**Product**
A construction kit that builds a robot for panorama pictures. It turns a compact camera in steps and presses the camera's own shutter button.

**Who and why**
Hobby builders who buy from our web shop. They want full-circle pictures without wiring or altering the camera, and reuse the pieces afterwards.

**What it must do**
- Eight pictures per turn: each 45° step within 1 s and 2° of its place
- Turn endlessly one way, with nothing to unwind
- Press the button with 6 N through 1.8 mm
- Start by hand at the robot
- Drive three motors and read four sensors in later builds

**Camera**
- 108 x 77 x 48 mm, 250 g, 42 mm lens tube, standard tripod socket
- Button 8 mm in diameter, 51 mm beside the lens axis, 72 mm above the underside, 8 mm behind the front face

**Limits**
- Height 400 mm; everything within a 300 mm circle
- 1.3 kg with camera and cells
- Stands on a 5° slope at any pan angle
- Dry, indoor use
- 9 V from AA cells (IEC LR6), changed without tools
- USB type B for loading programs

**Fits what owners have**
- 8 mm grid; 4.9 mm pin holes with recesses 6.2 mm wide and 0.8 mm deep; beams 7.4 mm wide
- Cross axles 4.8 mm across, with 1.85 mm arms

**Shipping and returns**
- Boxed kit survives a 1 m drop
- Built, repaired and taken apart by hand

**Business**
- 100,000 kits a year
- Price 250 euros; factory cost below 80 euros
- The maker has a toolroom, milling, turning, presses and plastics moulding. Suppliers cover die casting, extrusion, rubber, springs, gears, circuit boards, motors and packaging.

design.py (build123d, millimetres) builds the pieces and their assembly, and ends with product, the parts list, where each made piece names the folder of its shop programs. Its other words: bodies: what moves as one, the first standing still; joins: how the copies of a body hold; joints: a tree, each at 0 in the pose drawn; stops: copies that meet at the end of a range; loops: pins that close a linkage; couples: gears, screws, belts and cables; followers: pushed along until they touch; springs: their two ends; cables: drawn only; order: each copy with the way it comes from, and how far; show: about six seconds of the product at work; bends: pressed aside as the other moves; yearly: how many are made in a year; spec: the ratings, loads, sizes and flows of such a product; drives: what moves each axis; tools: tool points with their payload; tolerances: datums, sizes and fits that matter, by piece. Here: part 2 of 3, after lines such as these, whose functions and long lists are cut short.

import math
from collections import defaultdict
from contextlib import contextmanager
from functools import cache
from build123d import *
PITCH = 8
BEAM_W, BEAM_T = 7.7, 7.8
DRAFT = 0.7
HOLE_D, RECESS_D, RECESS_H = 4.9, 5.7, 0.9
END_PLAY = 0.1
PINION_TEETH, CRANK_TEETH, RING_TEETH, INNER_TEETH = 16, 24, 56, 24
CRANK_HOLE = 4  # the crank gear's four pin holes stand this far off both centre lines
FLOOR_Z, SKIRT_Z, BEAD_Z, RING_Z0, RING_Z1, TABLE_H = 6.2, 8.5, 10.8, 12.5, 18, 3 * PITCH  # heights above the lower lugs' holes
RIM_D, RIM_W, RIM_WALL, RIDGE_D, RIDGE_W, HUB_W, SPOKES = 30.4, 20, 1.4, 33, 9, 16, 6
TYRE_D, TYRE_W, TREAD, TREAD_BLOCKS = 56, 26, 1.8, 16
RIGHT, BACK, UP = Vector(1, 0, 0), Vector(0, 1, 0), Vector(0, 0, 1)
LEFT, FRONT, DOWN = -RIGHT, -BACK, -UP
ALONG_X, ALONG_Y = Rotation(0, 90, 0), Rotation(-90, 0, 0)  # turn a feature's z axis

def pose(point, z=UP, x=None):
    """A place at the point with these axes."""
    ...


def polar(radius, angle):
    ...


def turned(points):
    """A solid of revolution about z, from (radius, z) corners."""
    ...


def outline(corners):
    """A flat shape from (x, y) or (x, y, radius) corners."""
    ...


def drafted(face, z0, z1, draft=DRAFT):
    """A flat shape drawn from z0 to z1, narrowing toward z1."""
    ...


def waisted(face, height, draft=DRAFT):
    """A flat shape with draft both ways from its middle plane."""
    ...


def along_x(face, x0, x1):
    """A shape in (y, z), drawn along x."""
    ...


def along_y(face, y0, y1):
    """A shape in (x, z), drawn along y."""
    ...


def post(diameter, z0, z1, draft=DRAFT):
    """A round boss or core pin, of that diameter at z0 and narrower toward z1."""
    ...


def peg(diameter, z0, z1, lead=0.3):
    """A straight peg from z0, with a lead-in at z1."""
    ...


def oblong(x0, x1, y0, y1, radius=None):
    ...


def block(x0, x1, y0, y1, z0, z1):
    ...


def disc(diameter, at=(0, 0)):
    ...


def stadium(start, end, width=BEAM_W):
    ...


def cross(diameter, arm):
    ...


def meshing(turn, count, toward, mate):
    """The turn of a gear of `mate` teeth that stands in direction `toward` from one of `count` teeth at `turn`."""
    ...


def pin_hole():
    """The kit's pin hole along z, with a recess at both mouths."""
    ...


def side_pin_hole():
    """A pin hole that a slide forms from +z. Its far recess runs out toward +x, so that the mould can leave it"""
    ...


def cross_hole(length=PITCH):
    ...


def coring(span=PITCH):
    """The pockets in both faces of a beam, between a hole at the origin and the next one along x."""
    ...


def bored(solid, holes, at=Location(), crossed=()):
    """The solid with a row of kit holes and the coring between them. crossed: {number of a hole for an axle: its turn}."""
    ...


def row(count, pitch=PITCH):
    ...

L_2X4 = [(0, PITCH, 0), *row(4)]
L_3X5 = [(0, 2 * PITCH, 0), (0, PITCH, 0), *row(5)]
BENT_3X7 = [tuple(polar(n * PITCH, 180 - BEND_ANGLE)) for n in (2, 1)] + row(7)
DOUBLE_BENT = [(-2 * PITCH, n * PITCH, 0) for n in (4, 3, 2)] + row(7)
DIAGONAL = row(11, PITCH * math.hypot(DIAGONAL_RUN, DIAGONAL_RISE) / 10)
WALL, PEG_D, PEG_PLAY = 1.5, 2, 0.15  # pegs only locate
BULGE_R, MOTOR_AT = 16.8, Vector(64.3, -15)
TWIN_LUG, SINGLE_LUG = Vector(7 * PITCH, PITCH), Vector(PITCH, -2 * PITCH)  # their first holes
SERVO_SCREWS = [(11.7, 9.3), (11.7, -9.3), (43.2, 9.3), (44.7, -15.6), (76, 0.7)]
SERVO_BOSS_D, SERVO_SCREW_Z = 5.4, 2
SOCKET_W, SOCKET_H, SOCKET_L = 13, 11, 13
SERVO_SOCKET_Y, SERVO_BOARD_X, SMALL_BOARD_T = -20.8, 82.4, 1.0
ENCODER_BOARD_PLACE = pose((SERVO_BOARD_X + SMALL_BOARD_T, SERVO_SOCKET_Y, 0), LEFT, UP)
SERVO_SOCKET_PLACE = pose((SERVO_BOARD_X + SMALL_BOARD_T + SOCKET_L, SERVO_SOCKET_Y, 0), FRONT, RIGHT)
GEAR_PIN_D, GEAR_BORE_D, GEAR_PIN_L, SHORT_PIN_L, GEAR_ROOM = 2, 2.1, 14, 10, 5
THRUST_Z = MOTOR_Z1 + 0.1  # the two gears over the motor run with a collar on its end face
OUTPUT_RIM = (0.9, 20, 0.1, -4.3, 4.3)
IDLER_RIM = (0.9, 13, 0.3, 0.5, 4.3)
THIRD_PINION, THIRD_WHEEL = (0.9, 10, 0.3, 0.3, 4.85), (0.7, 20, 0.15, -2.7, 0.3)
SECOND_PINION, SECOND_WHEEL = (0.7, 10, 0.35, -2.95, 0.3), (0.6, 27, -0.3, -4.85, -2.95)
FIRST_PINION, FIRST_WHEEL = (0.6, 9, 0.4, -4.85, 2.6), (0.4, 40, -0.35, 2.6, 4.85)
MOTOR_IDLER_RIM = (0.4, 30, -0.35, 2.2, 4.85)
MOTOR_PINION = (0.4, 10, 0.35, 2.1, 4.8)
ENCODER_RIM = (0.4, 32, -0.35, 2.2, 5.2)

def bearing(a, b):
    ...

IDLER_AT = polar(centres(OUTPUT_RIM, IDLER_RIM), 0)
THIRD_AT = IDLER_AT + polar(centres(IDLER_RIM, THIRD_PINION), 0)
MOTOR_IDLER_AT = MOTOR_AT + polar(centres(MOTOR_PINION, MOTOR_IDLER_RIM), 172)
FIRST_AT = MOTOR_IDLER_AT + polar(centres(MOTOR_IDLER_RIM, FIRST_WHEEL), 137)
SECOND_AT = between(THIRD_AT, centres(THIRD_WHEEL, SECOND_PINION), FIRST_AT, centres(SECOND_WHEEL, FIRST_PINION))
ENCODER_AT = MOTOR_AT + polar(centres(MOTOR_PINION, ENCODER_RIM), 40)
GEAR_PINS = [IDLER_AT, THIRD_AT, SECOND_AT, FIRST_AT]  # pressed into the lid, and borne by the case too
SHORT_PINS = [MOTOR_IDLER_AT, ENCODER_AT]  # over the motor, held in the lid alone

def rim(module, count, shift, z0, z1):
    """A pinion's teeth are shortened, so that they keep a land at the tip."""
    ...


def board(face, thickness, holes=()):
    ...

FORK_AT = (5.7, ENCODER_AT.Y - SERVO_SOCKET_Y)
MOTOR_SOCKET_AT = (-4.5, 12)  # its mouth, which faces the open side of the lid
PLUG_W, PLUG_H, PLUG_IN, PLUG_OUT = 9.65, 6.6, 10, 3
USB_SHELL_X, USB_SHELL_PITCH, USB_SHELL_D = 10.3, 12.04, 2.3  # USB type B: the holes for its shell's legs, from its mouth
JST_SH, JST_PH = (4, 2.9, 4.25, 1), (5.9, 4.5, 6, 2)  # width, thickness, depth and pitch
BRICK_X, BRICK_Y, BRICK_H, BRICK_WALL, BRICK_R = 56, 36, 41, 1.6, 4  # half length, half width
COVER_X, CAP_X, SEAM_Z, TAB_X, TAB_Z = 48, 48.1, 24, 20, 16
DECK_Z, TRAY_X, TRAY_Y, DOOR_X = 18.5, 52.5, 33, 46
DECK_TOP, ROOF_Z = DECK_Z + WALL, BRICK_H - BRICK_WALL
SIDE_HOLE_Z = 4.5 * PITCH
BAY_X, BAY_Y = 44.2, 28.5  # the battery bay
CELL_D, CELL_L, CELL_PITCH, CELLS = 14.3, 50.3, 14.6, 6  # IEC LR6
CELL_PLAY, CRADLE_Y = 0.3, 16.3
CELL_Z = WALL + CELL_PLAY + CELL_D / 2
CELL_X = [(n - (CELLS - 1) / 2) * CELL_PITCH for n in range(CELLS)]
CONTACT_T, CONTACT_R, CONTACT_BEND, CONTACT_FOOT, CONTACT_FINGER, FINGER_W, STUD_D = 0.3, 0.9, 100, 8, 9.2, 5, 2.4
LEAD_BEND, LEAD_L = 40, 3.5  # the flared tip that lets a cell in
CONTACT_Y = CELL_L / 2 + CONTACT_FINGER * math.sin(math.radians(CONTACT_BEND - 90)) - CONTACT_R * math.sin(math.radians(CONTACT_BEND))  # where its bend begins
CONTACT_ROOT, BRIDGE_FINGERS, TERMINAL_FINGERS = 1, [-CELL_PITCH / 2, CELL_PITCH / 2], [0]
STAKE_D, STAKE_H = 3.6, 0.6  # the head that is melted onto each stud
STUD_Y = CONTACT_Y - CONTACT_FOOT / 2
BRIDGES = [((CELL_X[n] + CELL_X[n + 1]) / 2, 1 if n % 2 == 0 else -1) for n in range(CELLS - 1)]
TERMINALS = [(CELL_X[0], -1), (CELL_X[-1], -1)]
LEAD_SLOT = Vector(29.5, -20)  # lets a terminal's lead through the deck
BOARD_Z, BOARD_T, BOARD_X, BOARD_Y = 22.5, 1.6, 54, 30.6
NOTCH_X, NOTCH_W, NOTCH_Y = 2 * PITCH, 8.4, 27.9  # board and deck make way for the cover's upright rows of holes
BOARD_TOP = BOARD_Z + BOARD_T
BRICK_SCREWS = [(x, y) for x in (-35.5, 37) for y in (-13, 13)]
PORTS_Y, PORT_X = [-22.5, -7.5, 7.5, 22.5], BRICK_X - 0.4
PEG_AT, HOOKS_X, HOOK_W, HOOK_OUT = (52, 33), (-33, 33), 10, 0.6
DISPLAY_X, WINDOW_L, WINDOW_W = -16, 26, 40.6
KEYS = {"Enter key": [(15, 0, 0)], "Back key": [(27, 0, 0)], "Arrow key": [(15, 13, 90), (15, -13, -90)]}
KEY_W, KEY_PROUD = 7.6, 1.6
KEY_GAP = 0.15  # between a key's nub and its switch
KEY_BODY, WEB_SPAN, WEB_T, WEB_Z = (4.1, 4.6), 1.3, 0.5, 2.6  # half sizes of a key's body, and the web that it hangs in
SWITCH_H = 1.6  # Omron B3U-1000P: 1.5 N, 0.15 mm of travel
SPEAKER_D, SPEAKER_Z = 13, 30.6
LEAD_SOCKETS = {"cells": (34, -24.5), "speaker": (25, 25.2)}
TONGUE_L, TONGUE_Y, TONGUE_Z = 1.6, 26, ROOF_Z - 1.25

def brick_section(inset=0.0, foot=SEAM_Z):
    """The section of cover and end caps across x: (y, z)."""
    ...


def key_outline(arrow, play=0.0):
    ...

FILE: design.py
def side_holes():
    """Where the holes of the side at +y lie: (x, z)."""
    return [(s * i * PITCH, SIDE_HOLE_Z - k * PITCH) for s in (-1, 1) for i, k in ((4, 0), (3, 0), (2, 0), (2, 1), (2, 2))]


def side_hole(x, z):
    return pose((x, BRICK_Y - BEAM_T / 2 - 0.1, z), BACK, DOWN) * side_pin_hole()


def side_pockets():
    """The coring between neighbouring holes of the side at +y."""
    pairs = [(a, b) for a in side_holes() for b in side_holes() if a < b and math.dist(a, b) == PITCH]
    return [pose((a[0], BRICK_Y - BEAM_T / 2 + 0.1, a[1]), BACK, Vector(b[0] - a[0], 0, b[1] - a[1])) * coring().split(Plane.XY) for a, b in pairs]


def sound_slits():
    return [along_y(stadium((x, SEAM_Z + 1.6), (x, ROOF_Z - 2.6), 1.2), BRICK_Y - 2.6, BRICK_Y + 1) for x in (-7.5, -2.5, 2.5, 7.5)]


def make_controller_cover():
    inner = BRICK_Y - BEAM_T + RECESS_H - 0.08  # the pins' lips snap behind this face of the bosses
    with BuildPart() as side:
        add(along_y(outline([(-TAB_X, SEAM_Z), (-TAB_X, TAB_Z, 3.8), (TAB_X, TAB_Z, 3.8), (TAB_X, SEAM_Z)]), BRICK_Y - BRICK_WALL, BRICK_Y))
        add(drafted(oblong(-TAB_X - 2, TAB_X + 2, BRICK_Y - BRICK_WALL, BRICK_Y + 2), SEAM_Z, TAB_Z), mode=Mode.INTERSECT)
        for s in (-1, 1):
            add(drafted(oblong(s * 24 - 12, s * 24 + 12, inner, BRICK_Y - 1.3), ROOF_Z + 0.1, SIDE_HOLE_Z - 3.9))
            add(drafted(oblong(s * NOTCH_X - 3.95, s * NOTCH_X + 3.95, inner + 0.1, BRICK_Y - 1), SIDE_HOLE_Z, TAB_Z + 0.4))
    with BuildPart() as part:
        add(along_x(brick_section(), -COVER_X, COVER_X))
        add(along_x(brick_section(BRICK_WALL), -COVER_X, COVER_X), mode=Mode.SUBTRACT)
        for turn in (Rotation(0, 0, 0), Rotation(0, 0, 180)):
            add(turn * side.part)
            for cut in [side_hole(x, z) for x, z in side_holes()] + side_pockets():
                add(turn * cut, mode=Mode.SUBTRACT)
        add(sound_slits(), mode=Mode.SUBTRACT)
        with Locations(*BRICK_SCREWS):
            add(post(5.4, ROOF_Z + 0.1, BOARD_TOP))
            add(post(1.85, BOARD_TOP, ROOF_Z - 2, 0.55), mode=Mode.SUBTRACT)
        with Locations((DISPLAY_X, 0)):
            add(drafted(oblong(-WINDOW_L / 2, WINDOW_L / 2, -WINDOW_W / 2, WINDOW_W / 2, 1), BRICK_H, ROOF_Z - 1, 0), mode=Mode.SUBTRACT)
            add(drafted(window_outline(0.1), BRICK_H, BRICK_H - 0.7, 0), mode=Mode.SUBTRACT)
        for name, places in KEYS.items():
            for x, y, turn in places:
                add(Location((x, y), turn) * drafted(key_outline(name == "Arrow key", 0.2), BRICK_H, ROOF_Z - 1, 0), mode=Mode.SUBTRACT)
    return part.part


def window_outline(play=0.0):
    x, y = WINDOW_L / 2 + 2 + play, WINDOW_W / 2 + 2 + play
    return oblong(-x, x, -y, y, 2)


def make_window():
    with BuildPart() as part:
        extrude(window_outline(), amount=1.2)
    return part.part


def key_body(grown=0.0):
    x, y = (half + grown for half in KEY_BODY)
    return oblong(-x, x, -y, y, 1 + grown)


def key_room():
    return drafted(key_body(WEB_SPAN), 0, WEB_Z, 0)


def key(arrow):
    """A solid key in a thin web, whose rim stands on the board. Its nub stands just over the switch, and its shoulder under the cover."""
    shoulder = ROOF_Z - BOARD_TOP
    with BuildPart() as part:
        add(drafted(key_body(WEB_SPAN + WEB_T), 0, WEB_Z + WEB_T, 0))
        add(key_room(), mode=Mode.SUBTRACT)
        add([drafted(key_body(), WEB_Z, shoulder), drafted(key_outline(arrow), shoulder, shoulder + BRICK_WALL + KEY_PROUD, 0), post(4, WEB_Z, SWITCH_H + KEY_GAP, 30)])
    return part.part


def make_square_key():
    return key(False)


def make_arrow_key():
    return key(True)


def end_cap_room():
    with BuildPart() as room:
        add(along_x(brick_section(BRICK_WALL), CAP_X, BRICK_X))
        add(drafted(oblong(0, BRICK_X - BRICK_WALL, -BRICK_Y, BRICK_Y), SEAM_Z, BRICK_H), mode=Mode.INTERSECT)
        for y in PORTS_Y:
            add(drafted(oblong(BRICK_X - 3, BRICK_X + 1, y - SOCKET_W / 2 - 0.29, y + SOCKET_W / 2 + 0.29), SEAM_Z, BOARD_TOP + SOCKET_H + 0.2))
    return room.part


def make_end_cap():
    """At +x. Four notches frame the sockets; its tongue lies under the cover and its pegs stand in the base."""
    with BuildPart() as part:
        add(along_x(brick_section(), CAP_X, BRICK_X))
        add(drafted(oblong(0, BRICK_X, -BRICK_Y - 0.1, BRICK_Y + 0.1, 2), SEAM_Z, BRICK_H), mode=Mode.INTERSECT)
        add(end_cap_room(), mode=Mode.SUBTRACT)
        add([block(COVER_X - TONGUE_L, CAP_X + 1.2, -TONGUE_Y, TONGUE_Y, TONGUE_Z, ROOF_Z - 0.05), block(CAP_X, CAP_X + 1.2, -TONGUE_Y, TONGUE_Y, TONGUE_Z, ROOF_Z + 0.1)])
        for s in (-1, 1):
            with Locations((PEG_AT[0], s * PEG_AT[1])):
                add([post(3.4, ROOF_Z + 0.1, SEAM_Z), peg(PEG_D - PEG_PLAY, SEAM_Z, SEAM_Z - 2.7)])
    return part.part


def under_holes():
    return [(s * 6 * PITCH, j * PITCH) for s in (-1, 1) for j in (-1, 0, 1)]


def base_columns():
    return [stadium((s * 6 * PITCH, -PITCH), (s * 6 * PITCH, PITCH), 8.4) for s in (-1, 1)]


def deck_notches():
    """Room for the bosses of the cover's lowest holes."""
    notch = lambda x: drafted(oblong(x - NOTCH_W / 2 - 0.25, x + NOTCH_W / 2 + 0.25, NOTCH_Y - 0.25, BAY_Y + 3.2), DECK_TOP, TAB_Z + 0.2, 3)
    return [Rotation(0, 0, turn) * notch(s * NOTCH_X) for turn in (0, 180) for s in (-1, 1)]


def controller_base(stud):
    """The deck with its rim above, and the battery bay and the two end blocks below. A stud holds each contact."""
    with BuildPart() as part:
        add(drafted(oblong(-BRICK_X, BRICK_X, -BRICK_Y, BRICK_Y, 2), DECK_Z, SEAM_Z))
        add(drafted(oblong(BRICK_WALL - BRICK_X, BRICK_X - BRICK_WALL, BRICK_WALL - BRICK_Y, BRICK_Y - BRICK_WALL, 1), SEAM_Z, DECK_TOP), mode=Mode.SUBTRACT)
        with BuildPart() as tray:
            add(drafted(oblong(-TRAY_X, TRAY_X, -TRAY_Y, TRAY_Y, 3), DECK_Z, 0))
            add(drafted(oblong(1.3 - TRAY_X, TRAY_X - 1.3, 1.3 - TRAY_Y, TRAY_Y - 1.3, 1.7), 0, DECK_Z), mode=Mode.SUBTRACT)
            add(drafted(oblong(-DOOR_X - 0.25, DOOR_X + 0.25, -BRICK_Y, BRICK_Y), 0, DECK_Z), mode=Mode.SUBTRACT)
        with BuildPart() as bay:
            add(drafted(oblong(-BAY_X - 1.6, BAY_X + 1.6, -BAY_Y - 1.6, BAY_Y + 1.6, 2), DECK_Z, WALL + 0.1))
            add(drafted(oblong(-BAY_X, BAY_X, -BAY_Y, BAY_Y, 1), WALL + 0.1, DECK_Z), mode=Mode.SUBTRACT)
        add([drafted(column, DECK_Z, 0) for column in base_columns()])
        for x, y in under_holes():
            with Locations((x, y)):
                add([Pos(0, 0, BEAM_T / 2) * pin_hole(), post(RECESS_D + 0.3, DECK_TOP, BEAM_T - RECESS_H)], mode=Mode.SUBTRACT)
        for s in (-1, 1):
            add(block(-TAB_X - 0.15, TAB_X + 0.15, s * 34.3 - 3, s * 34.3 + 3, DECK_Z, SEAM_Z), mode=Mode.SUBTRACT)
            for x in HOOKS_X:
                add(block(x - HOOK_W / 2 - 0.3, x + HOOK_W / 2 + 0.3, s * 31.75 - 1.35, s * 31.75 + 1.35, DECK_Z, DECK_TOP), mode=Mode.SUBTRACT)
            with Locations((s * PEG_AT[0], -PEG_AT[1]), (s * PEG_AT[0], PEG_AT[1])):
                add(post(4.4, DECK_TOP, SEAM_Z))
                add(post(PEG_D, SEAM_Z, SEAM_Z - 3, 0), mode=Mode.SUBTRACT)
        add(deck_notches(), mode=Mode.SUBTRACT)
        with BuildPart():  # two ribs cradle the cells
            with GridLocations(0, 2 * CRADLE_Y, 1, 2):
                add(drafted(oblong(-BAY_X - 0.5, BAY_X + 0.5, -0.6, 0.6), DECK_Z, CELL_Z + CELL_D / 4))
            add([along_y(disc(CELL_D + 2 * CELL_PLAY, (x, CELL_Z)), -BAY_Y, BAY_Y) for x in CELL_X], mode=Mode.SUBTRACT)
        with Locations(*[(x, s * STUD_Y) for x, s in BRIDGES + TERMINALS]):
            add(stud)
        with Locations(*[(s * LEAD_SLOT.X, LEAD_SLOT.Y) for s in (-1, 1)]):
            add(drafted(stadium((-2.5, 0), (2.5, 0), 2.6), DECK_Z, DECK_TOP, 0), mode=Mode.SUBTRACT)
        with Locations(*BRICK_SCREWS):
            add(post(6.6, DECK_TOP, BOARD_Z, 0))
            add([post(4.5, DECK_Z, BOARD_Z - WALL, 0), post(2.4, DECK_Z, BOARD_Z, 0)], mode=Mode.SUBTRACT)
    return part.part


def make_controller_base():
    shank, head, under = STUD_D / 2 - 0.05, STAKE_D / 2, DECK_Z - CONTACT_T
    return controller_base(turned([(0, DECK_Z), (shank, DECK_Z), (shank, under), (head, under), (head, under - STAKE_H), (0, under - STAKE_H)]))


def make_battery_door():
    """A channel round the bay. Four hooks snap over the deck, and let go when its sides are squeezed."""
    top, inner = DECK_Z - 0.1, TRAY_Y - WALL
    with BuildPart() as part:
        add(drafted(oblong(-DOOR_X, DOOR_X, -TRAY_Y, TRAY_Y), top, 0))
        add(drafted(oblong(-2 * PITCH, 2 * PITCH, -TRAY_Y - 1, TRAY_Y + 1), top, 0))
        add(drafted(oblong(-TRAY_X, TRAY_X, -inner, inner), top, WALL), mode=Mode.SUBTRACT)
        add(block(-TAB_X - 0.2, TAB_X + 0.2, -BRICK_Y, BRICK_Y, TAB_Z - 0.1, DECK_Z), mode=Mode.SUBTRACT)
        for s in (-1, 1):
            add(drafted(stadium((s * 6 * PITCH, -PITCH), (s * 6 * PITCH, PITCH), 8.6), 0, WALL, 0), mode=Mode.SUBTRACT)
            hook = [(inner, top), (TRAY_Y, top), (TRAY_Y, DECK_TOP + 0.05), (TRAY_Y + HOOK_OUT, DECK_TOP + 0.05), (TRAY_Y + HOOK_OUT, DECK_TOP + 0.4), (TRAY_Y - 0.5, DECK_TOP + 2.2), (inner + 0.05, DECK_TOP + 2.2)]
            for x in HOOKS_X:
                add(along_x(outline([(s * y, z) for y, z in hook]), x - HOOK_W / 2, x + HOOK_W / 2))
        add(along_y(outline([(-7.3, 0), (7.3, 0), (7.3, 9, 2.5), (-7.3, 9, 2.5)]), TRAY_Y + 0.3, BRICK_Y), mode=Mode.SUBTRACT)  # thumb grip
    return part.part


def contact(fingers):
    """A foot under the deck (z = 0), and fingers bent down and back toward the cells at -y, with flared tips."""
    half, down = max(fingers) + FINGER_W / 2, polar(CONTACT_FINGER, -CONTACT_BEND)
    centre = Vector(0, -CONTACT_T - CONTACT_R)
    arc = lambda r: [centre + polar(r, 90 - CONTACT_BEND * n / 2) for n in range(3)]
    crest = arc(2 * CONTACT_R + CONTACT_T)[2] + down
    flare = lambda r: [crest + polar(r, 270 - CONTACT_BEND + LEAD_BEND * n / 2) for n in range(3)]
    lead = polar(LEAD_L, LEAD_BEND - CONTACT_BEND)
    faces = [(arc(CONTACT_R + CONTACT_T), flare(CONTACT_R)), (arc(CONTACT_R), flare(CONTACT_R + CONTACT_T))]
    with BuildSketch() as finger:
        with BuildLine():
            for root, tip in faces:
                ThreePointArc(*root)
                Line(root[2], tip[0])
                ThreePointArc(*tip)
                Line(tip[2], tip[2] + lead)
            Line(*[root[0] for root, _ in faces])
            Line(*[tip[2] + lead for _, tip in faces])
        make_face()
    with BuildPart() as part:
        add(block(-half, half, -CONTACT_FOOT, -CONTACT_ROOT, -CONTACT_T, 0))
        for x in fingers:
            add(block(x - FINGER_W / 2, x + FINGER_W / 2, -CONTACT_ROOT, 0, -CONTACT_T, 0))
            extrude(Plane.YZ.offset(x) * finger.sketch, amount=FINGER_W / 2, both=True)
        with Locations((0, -CONTACT_FOOT / 2)):
            Hole(STUD_D / 2)
    return part.part


def make_cell_bridge():
    return contact(BRIDGE_FINGERS)


def make_cell_terminal():
    return contact(TERMINAL_FINGERS)


def main_board_outline():
    with BuildSketch() as shape:
        Rectangle(2 * BOARD_X, 2 * BOARD_Y)
        with GridLocations(2 * NOTCH_X, 2 * BOARD_Y, 2, 2):
            Rectangle(NOTCH_W + 0.8, 2 * (BOARD_Y - NOTCH_Y), mode=Mode.SUBTRACT)
        fillet(shape.vertices(), 1)
    return shape.sketch.face()


def make_main_board():
    shell_legs = [(USB_SHELL_X - PORT_X, PORTS_Y[3] + s * USB_SHELL_PITCH / 2, USB_SHELL_D) for s in (-1, 1)]
    return board(main_board_outline(), BOARD_T, [(x, y, 2.7) for x, y in BRICK_SCREWS] + shell_legs)


DISPLAY_HEADER_X = DISPLAY_X + 16.5


def port_place(side, y):
    """The mouth of a socket in the end at this side, seen from the board."""
    return pose((side * PORT_X, y, BOARD_T + SOCKET_H / 2), UP, side * RIGHT)


def make_display():
    """A 100 x 64 display module on its ten-way header."""
    top = ROOF_Z - BOARD_TOP - 0.2
    with BuildPart() as part:
        add([block(-16, 18, -22, 22, top - 4, top - 3), block(-15, 15, -22, 22, top - 3, top), block(15.5, 17.5, -10, 10, 0, top - 4)])
    return part.part


def make_speaker():
    with BuildPart() as part:
        add(turned([(0, 0.8), (SPEAKER_D / 2 - 1, 0.8), (SPEAKER_D / 2 - 1, 0), (SPEAKER_D / 2, 0), (SPEAKER_D / 2, 2), (3.5, 2.4), (3.5, 3.6), (0, 3.6)]))
    return part.part


def make_cell():
    with BuildPart() as part:
        add(turned([(0, 0), (6.75, 0), (CELL_D / 2, 0.5), (CELL_D / 2, 48.6), (6.75, 49.1), (2.55, 49.1), (2.55, CELL_L), (0, CELL_L)]))
    return part.part


# ================================================================ touch switch: plunger on the x axis, lug at -y
TOUCH_X0, TOUCH_X1, TOUCH_TOP, TOUCH_H, TOUCH_WALL = -14, 32, 11.3, 11.6, 1.3
SLEEVE_X0, SLEEVE_X1, CATCH_Y, CATCH_H = -4, 26.5, -8, 0.7
PLUNGER_D, PLUNGER_SHOULDER, PLUNGER_TIP, PLUNGER_TRAVEL, STEM_D = 14, 34.3, 37, 3, 3
GUIDE_L, GUIDE_PLAY = 2.5, 0.3  # the plunger's barrel fills 1.8 of this bore even when it is pressed home
SEAT_X, SPRING_D, SPRING_WIRE, TOUCH_BOARD_X = 16, 8, 0.5, TOUCH_X0 + SOCKET_L
FLANGE_X = TOUCH_X1 - GUIDE_L
TOUCH_BOARD_PLACE, TOUCH_SOCKET_PLACE = pose((TOUCH_BOARD_X, 0, 0), RIGHT), pose((TOUCH_X0, 0, 0), FRONT, LEFT)
PAD_D, PAD_H, PAD_SQUEEZE = 4.6, 3, 0.9  # a soft pad gives the switch its overtravel
STEM_X = TOUCH_BOARD_X + SMALL_BOARD_T + SWITCH_H + PLUNGER_TRAVEL - PAD_SQUEEZE + PAD_H
TOUCH_PEGS = [(5, -9), (20.5, 6.8)]
TOUCH_BOARD = oblong(-8, 8, -8, 8, 1)


def touch_section(inset=0.0, foot=-12.0):
    """Across x: (y, z)."""
    top, side = TOUCH_TOP - inset, TOUCH_H - inset
    lean = side * math.tan(math.radians(DRAFT))
    return outline([(foot, 0), (foot + lean, side, 2), (top - lean, side, 4.2 - inset), (top, 0)])


@cache
def touch_room():
    inner = TOUCH_WALL + CATCH_H + 0.95
    with BuildSketch() as plan:  # the wall follows the cut corners
        add(touch_plan())
        offset(amount=-TOUCH_WALL, kind=Kind.INTERSECTION)
    with BuildPart() as room:
        add(along_x(touch_section(inner, TOUCH_WALL - 12), TOUCH_X0, TOUCH_X1))
        add(drafted(oblong(TOUCH_X0, FLANGE_X, -14, 14), 0, TOUCH_H), mode=Mode.INTERSECT)
        add(drafted(plan.sketch.face(), 0, TOUCH_H), mode=Mode.INTERSECT)
    return room.part


def touch_plan():
    return outline([(TOUCH_X0, -9.5), (TOUCH_X0 + 3, -12.1), (TOUCH_X1 - 3, -12.1), (TOUCH_X1, -9.5), (TOUCH_X1, 9), (TOUCH_X1 - 5, 11.5), (TOUCH_X0 + 6, 11.5), (TOUCH_X0, 9)])


def touch_flank():
    """Seen along y, both ends taper: (x, z)."""
    return outline([(TOUCH_X0, 0), (TOUCH_X1, 0), (TOUCH_X1, 8.7), (TOUCH_X1 - 4.5, TOUCH_H), (TOUCH_X0 + 3.5, TOUCH_H), (TOUCH_X0, 9.4)])


def plunger_opening():
    return ALONG_X * post(PLUNGER_D + GUIDE_PLAY, FLANGE_X - 1, TOUCH_X1, 0)


def socket_opening():
    return drafted(oblong(TOUCH_X0 - 1, TOUCH_X0 + 2, -SOCKET_H / 2 - 0.1, SOCKET_H / 2 + 0.1), 0, SOCKET_W / 2 + 0.05)


@cache
def touch_half():
    with BuildPart() as half:
        add([along_x(touch_section(), TOUCH_X0, TOUCH_X1)])
        add(drafted(touch_plan(), 0, TOUCH_H), mode=Mode.INTERSECT)
        add(along_y(touch_flank(), -14, 14), mode=Mode.INTERSECT)
        add(drafted(oblong(SLEEVE_X0 - 0.2, SLEEVE_X1 + 0.2, -14, 14), TOUCH_H, 0) - along_x(touch_section(TOUCH_WALL), TOUCH_X0, TOUCH_X1), mode=Mode.SUBTRACT)
        add(block(SLEEVE_X0 - 0.2, SLEEVE_X1 + 0.2, -14, CATCH_Y, TOUCH_H - TOUCH_WALL - CATCH_H, TOUCH_H), mode=Mode.SUBTRACT)  # the sleeve's catch
        add(touch_room(), mode=Mode.SUBTRACT)
        add(drafted(oblong(SEAT_X - 1.3, SEAT_X, -11.2, 9.3), TOUCH_H - 2.2, 0))
        add(drafted(oblong(FLANGE_X - PLUNGER_TRAVEL - 3.1, FLANGE_X - PLUNGER_TRAVEL - 1.5, -4, 4), TOUCH_H - 2.2, 6))  # the plunger's stop
        for x in (TOUCH_BOARD_X - 0.65, TOUCH_BOARD_X + SMALL_BOARD_T + 0.65):  # the board stands between two ribs
            add(drafted(oblong(x - 0.6, x + 0.6, -5, 5), TOUCH_H - 2.2, SOCKET_W / 2 + 0.1))
        add([ALONG_X * post(STEM_D + GUIDE_PLAY, 0, SEAT_X + 1, 0), plunger_opening(), socket_opening()], mode=Mode.SUBTRACT)
        with Locations(*TOUCH_PEGS):
            add(post(4, TOUCH_H - 2.2, 0))
    return half.part


def touch_lug_outline():
    span, bottom = PITCH + BEAM_W / 2, -2 * PITCH - BEAM_W / 2
    return outline([(-span, -12.15), (-span, bottom, 3.7), (span - 1.8, bottom, 3.7), (span + 3.6, -12.15)])


def make_switch_lid():
    with BuildPart() as part:
        add(touch_half())
        add(bored(waisted(touch_lug_outline(), BEAM_T), row(3), Pos(-PITCH, -2 * PITCH)))
        add(block(-PITCH - 2, PITCH + 5, -12.6, -11.3, 0, 2.8))
        with Locations(*TOUCH_PEGS):
            add(peg(PEG_D - PEG_PLAY, 0, -2.6))
    return part.part


def make_switch_case():
    with BuildPart() as part:
        add(touch_half().mirror(Plane.XY))
        with Locations(*TOUCH_PEGS):
            add(post(PEG_D, 0, -2.9, 0), mode=Mode.SUBTRACT)
    return part.part


def make_switch_sleeve():
    """A channel along z that clips over both shells."""
    top, side, wall = TOUCH_TOP, TOUCH_H, TOUCH_WALL - 0.05
    inner, barb = side - wall, side - wall - CATCH_H
    flank = [(top - wall, inner, 4.2 - wall), (CATCH_Y - 0.05, inner), (CATCH_Y - 0.05, barb), (CATCH_Y - 1.2, barb), (-12, inner), (-12, side), (top, side, 4.2)]
    with BuildPart() as part:
        add(waisted(outline(flank + [(x, -y, *radius) for x, y, *radius in flank[::-1]]), SLEEVE_X1 - SLEEVE_X0, 0.55))
    return part.part


def make_plunger():
    """Along z, which lies on the switch's x."""
    flange = FLANGE_X - 0.05
    with BuildPart() as part:
        add(turned([(0, STEM_X), (STEM_D / 2 - 0.3, STEM_X), (STEM_D / 2, TOUCH_X1), (5.4, TOUCH_X1), (5.5, flange - 1.4), (8, flange - 1.4), (8, flange), (PLUNGER_D / 2, flange),
                    (PLUNGER_D / 2, PLUNGER_SHOULDER), (4, PLUNGER_SHOULDER + 1.4), (3.6, PLUNGER_TIP), (0, PLUNGER_TIP)]))
        add(Pos(0, 0, PLUNGER_TIP) * cross_hole(5.8), mode=Mode.SUBTRACT)
    return part.part


def make_plunger_pad():
    """Stretched over the stem's end, which stands on z = 0."""
    with BuildPart() as part:
        add(turned([(0, -PAD_H), (1, -PAD_H), (PAD_D / 2 - 0.1, -PAD_H / 2), (PAD_D / 2, PAD_H), (0, PAD_H)]))
        add(post(STEM_D - 0.7, 0, PAD_H, -DRAFT), mode=Mode.SUBTRACT)
    return part.part


def make_plunger_spring():
    with BuildPart() as part:
        add(post(SPRING_D, 0, TOUCH_X1 - SEAT_X, 0))
        Hole(SPRING_D / 2 - SPRING_WIRE)
    return part.part


def make_switch_board():
    return board(TOUCH_BOARD, SMALL_BOARD_T)


# ================================================================ camera (bought): underside on z = 0, lens toward -y
CAMERA_FRONT, CAMERA_BACK, SHOULDER_Z, CROWN_Z = -20, 12, 67, 75
LENS_AT, LENS_D, BUTTON_AT, BUTTON_D, BUTTON_Z, BUTTON_TRAVEL = (11.5, 26.5), 42, (-39.5, -12), 8, 72.2, 1.8
FLASH, FINDER, SCREEN = (-1, 22, 59.5, 68), (3.5, 12.5, 49, 55.5), (1, 33, 9, 38)
LAMP_AT, LAMP_D, PANE_T = (-18.4, 51.4), 3.8, 0.8
GRIP_SECTIONS = [(0, -57.2, -32.4, 9), (14, -58.2, -33.5, 9.5), (30, -58.8, -34, 9.8), (44, -58.7, -33.2, 9.8), (53, -57.4, -29.6, 9), (60, -55.4, -24.6, 7), (66, -53, -20.4, 4)]  # z, left, front, radius
PAD_AT, SEAM_W, BAND_SEAMS = (-15, 17), 0.6, (-11, 4)  # the four-way pad; y of the seams between the front, the band and the back
CAMERA_KEYS = [(18, PAD_AT), (4, (-9, 34)), (6, (8, 62)), (5, (8, 52)), (5, (-3, 52))]


def seam(face):
    """A narrow strip just inside a shape's edge."""
    with BuildSketch() as strip:
        add(face)
        offset(amount=-SEAM_W, mode=Mode.SUBTRACT)
    return strip.sketch.face()


def camera_outline():
    return outline([(-57, 0, 4), (43, 0, 4), (48, 10, 6), (48, 45, 8), (43, 63, 6), (30, CROWN_Z, 5), (-9, CROWN_Z, 4), (-16, SHOULDER_Z, 5), (-53.5, SHOULDER_Z, 5), (-58.5, 46, 10)])


def make_camera():
    with BuildPart() as shell:
        add(along_y(camera_outline(), CAMERA_FRONT, CAMERA_BACK))
        fillet([edge for face in shell.faces().filter_by(Plane.XZ) for edge in face.edges()], 3.6)
        add([along_y(seam(camera_outline()), y, y + SEAM_W) for y in BAND_SEAMS], mode=Mode.SUBTRACT)
    with BuildSketch() as front_seam:
        SlotArc(Edge.make_three_point_arc((-19.5, 3), (-22.6, 32), (-23.5, 64)), SEAM_W)
    with BuildPart() as grip:
        for z, left, front, radius in GRIP_SECTIONS:
            with BuildSketch(Plane.XY.offset(z)):
                add(outline([(left, front, radius), (-36.3, front, radius), (-36.3, -10), (left + 1.5, -10)]))
        loft()
    with BuildPart() as part:
        add([shell.part, grip.part])
        add(along_y(disc(LENS_D, LENS_AT), CAMERA_FRONT - 6, CAMERA_FRONT + 1))
        add([along_y(face, CAMERA_FRONT - 7, CAMERA_FRONT - 4.5) for face in (seam(disc(34, LENS_AT)), seam(disc(26, LENS_AT)), disc(15, LENS_AT))], mode=Mode.SUBTRACT)  # the barrel's stages
        with Locations(BUTTON_AT):  # zoom lever round the button
            add([post(14, SHOULDER_Z - 2, BUTTON_Z - 1.6, 4), drafted(oblong(-2, 2, -8.4, 0, 1), SHOULDER_Z + 0.5, BUTTON_Z - 1.6)])
            add(post(BUTTON_D + 0.1, BUTTON_Z, BUTTON_Z - 8.2 - BUTTON_TRAVEL, 0), mode=Mode.SUBTRACT)
            add(post(BUTTON_D + 2, BUTTON_Z - 7, BUTTON_Z - 8.2 - BUTTON_TRAVEL, 0), mode=Mode.SUBTRACT)
        with Locations((-21.5, 1)):  # mode dial
            add([post(17, SHOULDER_Z - 1, SHOULDER_Z + 3, 0), rim(0.45, 45, 0, SHOULDER_Z + 2.5, SHOULDER_Z + 6.5), post(17, SHOULDER_Z + 6, SHOULDER_Z + 7.2, 20)])
        add(block(1, 24, -9, 8, CROWN_Z - 1, CROWN_Z + 1.4))  # flash shoe
        add(block(4.5, 20.5, -7, 8, CROWN_Z, CROWN_Z + 2), mode=Mode.SUBTRACT)
        add(along_y((disc(7, (36, 69.5)) - disc(3, (36.6, 70.1))).face(), -3, -1))  # strap eyes
        add(along_y((stadium((-57, 53), (-55.2, 61), 5.5) - stadium((-57.6, 54), (-56.2, 60), 1.8)).face(), -8, -6))
        front = [oblong(*FLASH, 1), oblong(*FINDER, 1.5), disc(LAMP_D, LAMP_AT), (disc(5, (36, 51)) - disc(3.6, (36, 51))).face()]
        seams = [front_seam.sketch.face(), oblong(-23.5, 41, 57.3, 57.9), oblong(34.5, 35.1, 3, 47)]
        add([along_y(face, CAMERA_FRONT - 1, CAMERA_FRONT + 1.4) for face in front + seams], mode=Mode.SUBTRACT)
        back = [oblong(*SCREEN, 1), seam(oblong(-1.5, 35.5, 6.5, 40.5, 2)), oblong(17, 34, 49, 57, 3), oblong(-4.4, -3.8, 3, 42), oblong(-48, 44, 42, 42.6)]
        back += [seam(oblong(14.5, 36.5, 46.5, 66, 2)), *[oblong(17, 34, z, z + SEAM_W) for z in (59, 61, 63)]]  # the eyepiece
        back += [seam(outline([(-5.2, 30.8), (-5.2, 37.2), (-14, 37.2, 3), (-14, 30.8, 3)])), seam(oblong(-52, -30, 4.5, 25, 3))]  # a key's frame, and the card's door
        add([along_y(face, CAMERA_BACK - 1.4, CAMERA_BACK + 1) for face in back], mode=Mode.SUBTRACT)
        for diameter, (x, z) in CAMERA_KEYS:
            add(pose((x, CAMERA_BACK, z), BACK) * post(diameter, -1, 1.2, 12))
        add([along_y(seam(disc(diameter, PAD_AT)), CAMERA_BACK, CAMERA_BACK + 2) for diameter in (6.5, 10.5)], mode=Mode.SUBTRACT)
        for angle in range(0, 360, 90):
            add(along_y(disc(1.6, Vector(PAD_AT) + polar(7, angle)), CAMERA_BACK + 0.7, CAMERA_BACK + 2), mode=Mode.SUBTRACT)
        add(along_x((oblong(-10, 4, 12, 40, 2) - oblong(-9.4, 3.4, 12.6, 39.4, 1.5)).face(), 47, 49), mode=Mode.SUBTRACT)  # connector flap
        with Locations((5, -4)):
            add(post(6.35, 0, 6, 0), mode=Mode.SUBTRACT)  # 1/4-20 tripod socket
    return part.part


def make_shutter_button():
    with BuildPart() as part:
        add(turned([(0, 0), (BUTTON_D / 2 - 0.6, 0), (BUTTON_D / 2, -0.5), (BUTTON_D / 2, -7), (BUTTON_D / 2 + 0.9, -7), (BUTTON_D / 2 + 0.9, -8.2), (0, -8.2)]))
    return part.part


def pane(face, y):
    with BuildPart() as part:
        add(along_y(face, y - PANE_T / 2, y + PANE_T / 2))
    return part.part


def make_flash_window():
    """A pane with level Fresnel ribs."""
    x0, x1, z0, z1 = FLASH
    with BuildPart() as part:
        add(pane(oblong(*FLASH, 1), CAMERA_FRONT + 1))
        with Locations((0, CAMERA_FRONT + 1 - PANE_T / 2, (z0 + z1) / 2)):
            with Locations(*[(0, 0, 1.3 * n) for n in range(-2, 3)]):
                add(along_x(outline([(0.1, -0.5), (-0.35, 0), (0.1, 0.5)]), x0 + 1, x1 - 1))
    return part.part


def make_finder_window():
    return pane(oblong(*FINDER, 1.5), CAMERA_FRONT + 1)


def make_timer_lamp():
    return pane(disc(LAMP_D, LAMP_AT), CAMERA_FRONT + 1)


def make_camera_screen():
    return pane(oblong(*SCREEN, 1), CAMERA_BACK - 1)


CAP_EYE = Vector(LENS_AT) + polar(26.5, 174)


def make_lens_cap():
    with BuildPart() as part:
        add(along_y(disc(LENS_D + 2, LENS_AT), CAMERA_FRONT - 8.5, CAMERA_FRONT - 2))
        fillet(part.edges().sort_by(Axis.Y)[0], 1.5)
        add(along_y(outline([tuple(CAP_EYE + polar(5, 174))[:2] + (2.2,), tuple(Vector(LENS_AT) + polar(20, 150))[:2], tuple(Vector(LENS_AT) + polar(20, 205))[:2]]), CAMERA_FRONT - 7, CAMERA_FRONT - 5))
        add(along_y(disc(LENS_D - 0.04, LENS_AT), CAMERA_FRONT - 6, CAMERA_FRONT), mode=Mode.SUBTRACT)
        add(along_y(disc(LENS_D - 5, LENS_AT), CAMERA_FRONT - 9, CAMERA_FRONT - 8), mode=Mode.SUBTRACT)
        add(along_y(stadium(*[Vector(LENS_AT) + polar(13.5, angle) for angle in (45, 225)], 5.5), CAMERA_FRONT - 9, CAMERA_FRONT - 7.6), mode=Mode.SUBTRACT)
        eye = outline([(*tuple(corner)[:2], 0.6) for corner in (CAP_EYE + polar(2, 174), *[Vector(LENS_AT) + polar(22.8, angle) for angle in (164, 186)])])
        add(along_y(eye, CAMERA_FRONT - 9, CAMERA_FRONT), mode=Mode.SUBTRACT)
    return part.part


# ================================================================ standard parts
def dowel(length):
    with BuildPart() as part:
        Cylinder(GEAR_PIN_D / 2, length, align=(Align.CENTER, Align.CENTER, Align.MIN))
        chamfer(part.edges().filter_by(GeomType.CIRCLE), 0.2)
    return part.part


def tapping_screw(diameter, length):
    head, high = 0.95 * diameter, 0.83 * diameter
    with BuildPart() as part:
        add(turned([(0, -length), (0.1 * diameter, -length), (diameter / 2, 0.8 * diameter - length), (diameter / 2, 0), (head, 0), (head, 0.58 * high), (0.66 * head, high), (0, high)]))
        extrude(Plane.XY.offset(high) * cross(diameter, 0.25 * diameter), amount=-high / 2, mode=Mode.SUBTRACT)
    return part.part


def make_gear_pin():
    return dowel(GEAR_PIN_L)


def make_short_gear_pin():
    return dowel(SHORT_PIN_L)


def make_servo_screw():
    return tapping_screw(1.7, 8)


def make_controller_screw():
    return tapping_screw(2.2, 13)

# ================================================================ the model, in the order in which it is built
BASE_TURN = -26.5  # the base, seen from the tower
GRID_Z = 1.5 * PITCH + HUB_W / 2 + TYRE_W / 2  # height of the base's beams
TOWER = Pos(0, 0, GRID_Z)  # holes are counted (i, j, k) from the pan axis at that height
BASE = TOWER * Rotation(0, 0, BASE_TURN)
PAN_HUB, SHUTTER_HUB, LOWER_CRANK = (-4, 2, 5), (-8, 0, 39), (-5, 0, 34)
BRICK_AT, CAMERA_AT, TOUCH_AT = (1, 1, 9.5), (1, 1, 20.5 - END_PLAY / PITCH), (1, 9, 5)
# The crank turns to 92 degrees by its encoder, just short of where the two rods meet, and turns back.
# The model's links are rigid, so its crank ends at BUTTON_DOWN, with the button down; the pinned mast gives by the rest of the stroke, and so limits the force on it.
BUTTON_DOWN = 48


def grid(hole, z=UP, x=None):
    return pose(Vector(hole) * PITCH, z, x)


def holes_at(points, z=UP):
    return [(Vector(point), z) for point in points]


def ends(points, z, join):
    return [(Vector(point), z, join) for point in points]


H = PITCH / 2
# Where each kit piece takes a pin or an axle, and where it has one: the middle of each hole's length, and its axis.
HOLES = {
    **{f"{colour} beam {n}": holes_at(row(n)) for colour in ("White", "Grey") for n in range(3, 16, 2)},
    "Cage diagonal": holes_at(DIAGONAL), "L beam 2x4": holes_at(L_2X4), "L beam 3x5": holes_at(L_3X5),
    "Bent beam": holes_at(BENT_3X7), "Double bent beam": holes_at(DOUBLE_BENT),
    "Straight connector": holes_at([(-PITCH, 0, 0), (PITCH, 0, 0)], BACK) + holes_at([(0, 0, 0)]),
    "Corner connector": holes_at([(0, 0, 0), (2 * PITCH, 0, 0), (0, 0, 2 * PITCH)], BACK) + holes_at([(PITCH, 0, 0)]),
    "End connector": holes_at(row(1)) + holes_at([(PITCH, 0, 0)], RIGHT),
    "Elbow connector": holes_at(row(1)) + holes_at([(PITCH, 0, 0)], RIGHT) + holes_at([(0, PITCH, 0)], BACK),
    "Rod connector": holes_at(row(1)) + holes_at([(-PITCH, 0, 0), (PITCH, 0, 0)], RIGHT),
    **{name: holes_at(row(1)) for name in ("Bush", "Pan pinion", "Knob wheel")},
    "Crank gear": holes_at([(0, 0, 0)] + [(x, y, 0) for x in (-CRANK_HOLE, CRANK_HOLE) for y in (-CRANK_HOLE, CRANK_HOLE)]),
    "Rim": holes_at([(0, 0, H)]),
    "Turntable base": holes_at([(i * PITCH, j * PITCH, 0) for i in (-1, 1) for j in (-1, 0, 1)], RIGHT),
    "Turntable top": holes_at([(i * PITCH, j * PITCH, TABLE_H) for i in (-1, 0, 1) for j in (-2, 2)], BACK),
    "Servo lid": holes_at([TWIN_LUG + hole + (0, 0, PITCH) for hole in row(3)] + [SINGLE_LUG + hole for hole in row(3)]),
    "Servo case": holes_at([TWIN_LUG + hole - (0, 0, PITCH) for hole in row(3)]),
    "Servo hub": holes_at([(0, 0, PITCH)]),
    "Switch lid": holes_at([(i * PITCH, -2 * PITCH, 0) for i in (-1, 0, 1)]),
    "Controller base": holes_at([(x, y, H) for x, y in under_holes()]),
    "Controller cover": holes_at([(x, s * (BRICK_Y - H), z) for x, z in side_holes() for s in (-1, 1)], BACK),
}
PEGS = {
    **{name: ends([(0, 0, -H), (0, 0, H)], UP, "snap") for name in ("Friction pin", "Crank pin")},
    **{name: ends([(0, 0, -H), (0, 0, 3 * H)], UP, "snap") + ends([(0, 0, H)], UP, "press") for name in ("Long pin", "Grey long pin")},
    "Axle pin": ends([(0, 0, H)], UP, "snap") + ends([(0, 0, -H)], UP, "press"),
    **{f"Axle {n}": ends([(0, 0, H + k * PITCH) for k in range(n)], UP, "press") for n in (2, 3, 4, 6)},
    "Finger": ends([(0, 0, H)], UP, "press"),
    "Straight connector": ends([(x, 0, z) for x in (-PITCH, PITCH) for z in (-PITCH, PITCH)], UP, "snap"),
    "Corner connector": ends([(0, 0, -PITCH), (2 * PITCH, 0, -PITCH)], UP, "snap") + ends([(-PITCH, 0, 0), (-PITCH, 0, 2 * PITCH)], RIGHT, "snap"),
}

PLACES, BODIES, ORDER, JOINS = defaultdict(list), defaultdict(list), [], []
bench = {"frame": BASE, "body": "base", "steps": ORDER}  # what is being built just now


def rounded(vector):
    return [round(value, 3) + 0 for value in vector]


def way(frame, direction):
    return (frame * Location(direction)).position - frame.position


def copy(piece, place, body=None):
    PLACES[piece].append(bench["frame"] * place)
    BODIES[body or bench["body"]].append(name := f"{piece}-{len(PLACES[piece])}")
    return name


def step(names, come, travel=30):
    bench["steps"].append({"put": names, "from": rounded(way(bench["frame"], come)), "travel": travel} if bench["steps"] else {"put": names})


def put(piece, come, *places, body=None, travel=30):
    """Copies of a piece, brought in from one side."""
    step(names := [copy(piece, place, body) for place in places], come, travel)
    return names


@contextmanager
def group(name, come, frame=Location(), travel=40, path=()):
    """What is built aside, in its own frame, and then brought in from one side, or by the moves of a path."""
    outer = dict(bench)
    bench.update(frame=outer["frame"] * frame, steps=[])
    yield
    ORDER.append({"group": name, "steps": bench["steps"]})
    bench.update(outer)
    if path:
        bench["steps"].append({"put": [f"@{name}"], "path": [rounded(way(bench["frame"], move)) for move in path]})
    else:
        step([f"@{name}"], come, travel)


def join(how, one, others):
    JOINS.extend([one, other, how] for other in others)


def beams(colour, come, axis, *spans, travel=30):
    """Straight beams from hole to hole, with their holes along the axis."""
    runs = [(start, Vector(end) - Vector(start)) for start, end in spans]
    step(names := [copy(f"{colour} beam {round(run.length) + 1}", grid(start, axis, run.normalized())) for start, run in runs], come, travel)
    return names


def bent(piece, come, corner, long, short, travel=30):
    """A bent beam: the corner of its long leg, that leg's direction, and the side of its short one."""
    put(piece, come, grid(corner, long.cross(short), long), travel=travel)


def pins(come, *holes, piece="Friction pin", tail_first=False, body=None):
    """Pins pushed into these holes from one side; the long or the split end goes first."""
    return put(piece, come, *[grid(Vector(hole) + come / 2, come if tail_first else -come) for hole in holes], body=body, travel=20)


def corner(come, hole, leg, other):
    put("Corner connector", come, grid(hole, other, leg), travel=12)


def connectors(come, length, pegs, *holes):
    put("Straight connector", come, *[grid(hole, pegs, length) for hole in holes])


def place_of(name):
    piece, _, number = name.rpartition("-")
    return PLACES[piece][int(number) - 1]


def plug(socket):
    place = bench["frame"].inverse() * place_of(socket)
    join("snap", socket, put("Plug", way(place, RIGHT), place, travel=PLUG_IN + 1))


def lead_into(socket, piece):
    place = bench["frame"].inverse() * place_of(socket)
    join("press", socket, plugs := put(piece, way(place, UP), place, travel=6))
    return plugs[0]


SERVOS = {}


def servo(name, come, frame, turn):
    """One servo, with its hub turned so far. Each gear is a body of its own."""
    o = Vector()
    idler = meshing(turn, OUTPUT_RIM[1], bearing(o, IDLER_AT), IDLER_RIM[1])
    third = meshing(idler, IDLER_RIM[1], bearing(IDLER_AT, THIRD_AT), THIRD_PINION[1])
    second = meshing(third, THIRD_WHEEL[1], bearing(THIRD_AT, SECOND_AT), SECOND_PINION[1])
    first = meshing(second, SECOND_WHEEL[1], bearing(SECOND_AT, FIRST_AT), FIRST_PINION[1])
    relay = meshing(first, FIRST_WHEEL[1], bearing(FIRST_AT, MOTOR_IDLER_AT), MOTOR_IDLER_RIM[1])
    rotor = meshing(relay, MOTOR_IDLER_RIM[1], bearing(MOTOR_IDLER_AT, MOTOR_AT), MOTOR_PINION[1])
    encoder = meshing(rotor, MOTOR_PINION[1], bearing(MOTOR_AT, ENCODER_AT), ENCODER_RIM[1])
    gear = lambda piece, at, angle: put(piece, DOWN, Location(at, (0, 0, angle)), body=f"{name} {piece.lower()}", travel=16)[0]
    with group(f"{name} servo", come, frame):  # it is built in the lid, which lies open side up
        [lid] = put("Servo lid", UP, Location())
        axles = put("Gear pin", DOWN, *[Pos(at.X, at.Y, -GEAR_PIN_L / 2) for at in GEAR_PINS]) + put("Short gear pin", DOWN, *[Pos(at.X, at.Y, THRUST_Z + 0.1) for at in SHORT_PINS])
        wheel, *gears = [gear(*row) for row in (("Encoder wheel", ENCODER_AT, encoder), ("Motor idler", MOTOR_IDLER_AT, relay), ("First gear", FIRST_AT, first),
                                                ("Idler gear", IDLER_AT, idler), ("Third gear", THIRD_AT, third), ("Second gear", SECOND_AT, second))]
        [output] = put("Output gear", DOWN, Rotation(0, 0, turn), body=f"{name} hub")
        with group(f"{name} motor", DOWN):
            step(motor := [copy("Motor", Pos(MOTOR_AT)), copy("Motor rotor", Location(MOTOR_AT, (0, 0, rotor)), f"{name} motor pinion")], UP)
            [pinion] = put("Motor pinion", UP, Location(MOTOR_AT, (0, 0, rotor)), body=f"{name} motor pinion")
        with group(f"{name} encoder", DOWN, path=[FRONT * 8, DOWN * 30]):  # at last sideways, so that the fork slides over the wheel
            [end] = put("Servo end piece", UP, Location())
            with group(f"{name} encoder board", LEFT, travel=14):
                [pcb] = put("Encoder board", UP, ENCODER_BOARD_PLACE)
                [fork] = put("Optical fork", LEFT, ENCODER_BOARD_PLACE * Pos(*FORK_AT, SMALL_BOARD_T))
                [inlet] = put("Motor socket", LEFT, ENCODER_BOARD_PLACE * pose((*MOTOR_SOCKET_AT, SMALL_BOARD_T + JST_SH[1] / 2), LEFT, FRONT))
                [jack] = put("Cable socket", RIGHT, SERVO_SOCKET_PLACE)
        lead = lead_into(inlet, "Motor plug")
        [case] = put("Servo case", DOWN, Location())
        put("Servo screw", UP, *[Pos(x, y, SERVO_SCREW_Z) for x, y in SERVO_SCREWS])
        faces = [put("Servo hub", side, Rotation(0, 0, turn) * pose(o, side), body=f"{name} hub")[0] for side in (UP, DOWN)]
        SERVOS[name] = dict(frame=bench["frame"], motor=motor, socket=jack, lead=lead, train=[output, *gears[2:], gears[1], gears[0], pinion, wheel])
    join("press", lid, axles)
    join("press", case, [motor[0]])
    join("press", output, faces)
    join("press", motor[1], [pinion])
    join("solder", pcb, [fork, inlet, jack])
    join("press", end, [jack])
    plug(jack)


def touch_switch(come, frame):
    with group("touch switch", come, frame):
        with group("switch shells", UP):
            [case] = put("Switch case", UP, Location())
            with group("switch board", UP):
                [pcb] = put("Switch board", UP, TOUCH_BOARD_PLACE)
                [jack] = put("Cable socket", LEFT, TOUCH_SOCKET_PLACE)
            with group("plunger", UP):
                [plunger] = put("Plunger", UP, pose(Vector(), RIGHT), body="plunger")
                pad = put("Plunger pad", LEFT, pose((STEM_X, 0, 0), RIGHT), body="plunger")
                put("Plunger spring", LEFT, pose((SEAT_X, 0, 0), RIGHT))
            [lid] = put("Switch lid", UP, Location())
        [sleeve] = put("Switch sleeve", BACK, pose(((SLEEVE_X0 + SLEEVE_X1) / 2, 0, 0), RIGHT))
    join("press", plunger, pad)  # stretched on
    for shell in (case, lid):
        join("snap", shell, [sleeve])
    join("solder", pcb, [jack])
    plug(jack)
    return jack


def controller(come, frame):
    contact_at = lambda x, side: Location((x, side * CONTACT_Y, DECK_Z), (0, 0, 90 - 90 * side))
    with group("controller", come, frame):
        [base] = put("Controller base", UP, Location())
        contacts = put("Cell bridge", DOWN, *[contact_at(*c) for c in BRIDGES]) + put("Cell terminal", DOWN, *[contact_at(*c) for c in TERMINALS])
        with group("main board", UP):
            [pcb] = put("Main board", UP, Pos(0, 0, BOARD_Z))
            ports = [put("Port socket", UP, Pos(0, 0, BOARD_Z) * port_place(side, y))[0] for side, count in ((-1, 3), (1, 4)) for y in PORTS_Y[:count]]
            inlets = put("Lead socket", UP, *[Pos(x, y, BOARD_TOP + JST_PH[2]) for x, y in LEAD_SOCKETS.values()])
            soldered = put("USB socket", UP, Pos(0, 0, BOARD_Z) * port_place(-1, PORTS_Y[3])) + put("Display", UP, Pos(DISPLAY_X, 0, BOARD_TOP))
        leads = [lead_into(inlet, "Lead plug") for inlet in inlets]  # the speaker's, while the cover lies beside the base
        for piece, places in KEYS.items():
            put(piece, UP, *[Location((x, y, BOARD_TOP), (0, 0, turn)) for x, y, turn in places])
        put("End cap", UP, Location(), Rotation(0, 0, 180))
        with group("cover", UP):
            [cover] = put("Controller cover", UP, Location())
            glued = put("Window", UP, Pos(DISPLAY_X, 0, BRICK_H - 0.7))
            wall = BRICK_Y - BRICK_WALL - (SPEAKER_Z - SEAM_Z) * math.tan(math.radians(DRAFT))
            glued = glued + put("Speaker", FRONT, Pos(0, wall, SPEAKER_Z) * Rotation(90 + DRAFT, 0, 0), travel=10)
        put("Controller screw", DOWN, *[pose((x, y, BOARD_Z - WALL), DOWN) for x, y in BRICK_SCREWS])
        for first, plus in enumerate((BACK, FRONT)):
            put("Cell", DOWN, *[pose(Vector(x, 0, CELL_Z) - plus * CELL_L / 2, plus) for x in CELL_X[first::2]])
        door = put("Battery door", DOWN, Location())
    join("stake", base, contacts)
    join("snap", base, door)
    join("solder", pcb, ports + inlets + soldered)
    join("glue", cover, glued)
    return dict(zip([*"ABC1234", *LEAD_SOCKETS], ports + leads))


# ---- base: a spine on the toothed turntable half, two cross beams and four feet
SIDES = (-1, 1)
put("Turntable base", UP, Location())
beams("White", DOWN, RIGHT, ((0, -4, 0), (0, 4, 0)))
for s in SIDES:
    beams("Grey", s * RIGHT, RIGHT, ((s, -4, 0), (s, -2, 0)), ((s, 2, 0), (s, 4, 0)))
    pins(s * RIGHT, *[(s, j, 0) for j in ((-3, -1, 1, 3) if s > 0 else (-4, 0, 4))], piece="Long pin")
    pins(s * RIGHT, *[(s, j, 0) for j in ((0,) if s > 0 else (-1, 1))])
    beams("White", s * RIGHT, RIGHT, ((2 * s, -7, 0), (2 * s, 7, 0)))
    for e in SIDES:
        corner(s * RIGHT, (3 * s, 7 * e, 0), s * RIGHT, e * FRONT)
    pins(DOWN, *[(3 * s, j, 0) for j in (-7, -5, 5, 7)])
    beams("White", DOWN, UP, ((3 * s, -7, -1), (3 * s, 7, -1)))
for e in SIDES:
    beams("White", e * BACK, BACK, ((-7, 8 * e, 0), (7, 8 * e, 0)))
    pins(e * BACK, *[(i, 8 * e, 0) for i in (-7, -4, 4, 7)])
    for s in SIDES:
        with group(f"foot {len(PLACES['Rim']) + 1}", e * BACK):
            wheel_at = Vector(7 * s, 9 * e, 0) * PITCH - UP * (GRID_Z - TYRE_W / 2)
            [wheel] = put("Rim", UP, pose(wheel_at))
            join("press", wheel, put("Tyre", UP, pose(wheel_at)))  # stretched on
            put("Axle 3", UP, grid((7 * s, 9 * e, -0.5), DOWN))
            put("Elbow connector", UP, grid((7 * s, 9 * e, 0), (s * LEFT).cross(DOWN), s * LEFT))
            put("Axle 2", s * LEFT, grid((6.5 * s, 9 * e, 0), s * LEFT))
            put("End connector", s * LEFT, grid((4 * s, 9 * e, 0), BACK, s * RIGHT))

# ---- the lowest frame, on the turning half
bench.update(frame=TOWER, body="tower")
with group("lowest frame", UP):
    join("snap", "Turntable base-1", put("Turntable top", UP, Location()))
    for e in SIDES:
        with group(f"{'rear' if e > 0 else 'front'} bearer", e * BACK):
            beams("White", UP, BACK, ((-6, 3 * e, 3), (2, 3 * e, 3)))
            pins(e * BACK, *[(i, 3 * e, 3) for i in (-1, 0, 1)], piece="Long pin")
            beams("White", e * BACK, BACK, ((-8, 4 * e, 3), (6, 4 * e, 3)))
        corner(e * BACK, (-8, 5 * e, 3), RIGHT, e * BACK)
        corner(e * BACK, (6, 5 * e, 3), LEFT, e * BACK)
    beams("White", LEFT, RIGHT, ((-9, -7, 3), (-9, 7, 3)))
    beams("White", RIGHT, RIGHT, ((7, -7, 3), (7, 7, 3)))
pins(UP, (-8, -7, 3), (-8, 7, 3), (6, 7, 3))
pins(UP, (6, -7, 3), (6, -5, 3), (4, -5, 3), piece="Long pin", tail_first=True)
beams("White", UP, UP, ((-8, -7, 4), (6, -7, 4)), ((-8, 7, 4), (6, 7, 4)))
beams("Grey", UP, UP, ((4, -5, 4), (6, -5, 4)))
pins(UP, (4, -7, 4), (-6, 7, 4), (5, 7, 4), (1, 7, 4), (2, 7, 4))
pins(UP, (-6, -7, 4), piece="Long pin", tail_first=True)
beams("Grey", UP, UP, ((4, -7, 5), (4, -5, 5)))
bent("L beam 3x5", UP, (6, -3, 5), FRONT, LEFT)  # its short leg carries the front right corner
beams("White", UP, UP, ((-6, -7, 5), (-6, 7, 5)))

# ---- pan drive and touch switch
PAN_TURN = meshing(BASE_TURN, RING_TEETH, bearing(Vector(), Vector(PAN_HUB)), PINION_TEETH) % (360 / PINION_TEETH)
on_pan_axle = lambda k, z=UP: grid((*PAN_HUB[:2], k), z, polar(1, PAN_TURN))
with group("pan drive", UP):
    servo("pan", UP, grid(PAN_HUB), PAN_TURN)
    bent("L beam 3x5", BACK, (5, 3, 5), BACK, LEFT)
    pins(UP, (3, 3, 6), (5, 3, 6), piece="Long pin")
    put("Axle 6", UP, on_pan_axle(1.5), body="pan hub", travel=50)
    put("Bush", DOWN, on_pan_axle(3), body="pan hub")
    put("Knob wheel", UP, on_pan_axle(7), body="pan hub")
ORDER.append({"put": [copy("Pan pinion", on_pan_axle(2), "pan hub")], "path": [[0, 0, -PITCH], [-8 * PITCH, 4 * PITCH, 0]]})
TOUCH_SOCKET = touch_switch(UP, grid(TOUCH_AT))
pins(UP, (0, 7, 5), piece="Axle pin")

# ---- four crossed layers under the controller
pins(UP, (-6, -2, 5), (5, -3, 5), (5, 5, 5), (-1, 0, 5))
pins(UP, (-6, -3, 5), (-6, 5, 5), (-2, 0, 5), piece="Long pin", tail_first=True)
beams("White", UP, UP, ((-7, -3, 6), (5, -3, 6)), ((-7, 5, 6), (5, 5, 6)))
beams("White", UP, UP, ((-6, -2, 6), (0, -2, 6)))
beams("Grey", UP, UP, ((-3, 0, 6), (-1, 0, 6)))
pins(UP, (-2, -2, 6), (0, -2, 6), *[(i, j, 6) for i in (-4, 0, 2) for j in (-3, 5)])
pins(UP, (4, -3, 6), (4, 5, 6), piece="Long pin", tail_first=True)
beams("White", UP, UP, ((-6, -3, 7), (-6, 5, 7)), ((0, -4, 7), (0, 6, 7)))
beams("Grey", UP, UP, ((-2, -2, 7), (-2, 0, 7)))
beams("Grey", UP, UP, *[((first, j, 7), (last, j, 7)) for first, last in ((-5, -3), (1, 5)) for j in (-3, 5)])
pins(UP, (0, -1, 7), (0, 3, 7))
pins(UP, (-5, -3, 7), (-5, 5, 7), piece="Long pin", tail_first=True)
beams("White", UP, UP, ((-5, -3, 8), (7, -3, 8)), ((-5, 5, 8), (7, 5, 8)))
beams("White", UP, UP, ((0, -2, 8), (0, 4, 8)))
pins(UP, (7, -3, 8), (7, 5, 8))
beams("White", UP, UP, ((-5, -3, 9), (-5, 5, 9)), ((7, -3, 9), (7, 5, 9)))
pins(UP, *[(i, j, 9) for i in (-5, 7) for j in (0, 2)])
PORTS = controller(UP, grid(BRICK_AT))  # to change the cells, it is pulled off these four pins, one end at a time with about 35 N
for port in "AB1":
    plug(PORTS[port])

# ---- spacer stack and camera deck
for j, side in ((-4, FRONT), (6, BACK)):
    with group(f"{'rear' if j > 0 else 'front'} side connectors", side):
        beams("White", UP, UP, ((-4, j, 16), (6, j, 16)))
        connectors(DOWN, RIGHT, UP, (-2, j, 15), (4, j, 15))
        connectors(DOWN, RIGHT, BACK, (-2, j, 14), (4, j, 14))
connectors(UP, RIGHT, UP, *[(i, j, 17) for i in (-3, 5) for j in (-4, 6)])
pins(UP, (5, -4, 17), (5, 6, 17))
beams("White", UP, UP, ((-4, -4, 18), (-4, 6, 18)), ((5, -4, 18), (5, 6, 18)))
beams("White", UP, UP, ((-2, -4, 18), (4, -4, 18)), ((-2, 6, 18), (4, 6, 18)))
pins(UP, *[(i, j, 18) for i in (-4, 5) for j in (-3, 5)])
beams("White", UP, UP, ((-4, -3, 19), (6, -3, 19)), ((-4, 5, 19), (6, 5, 19)))
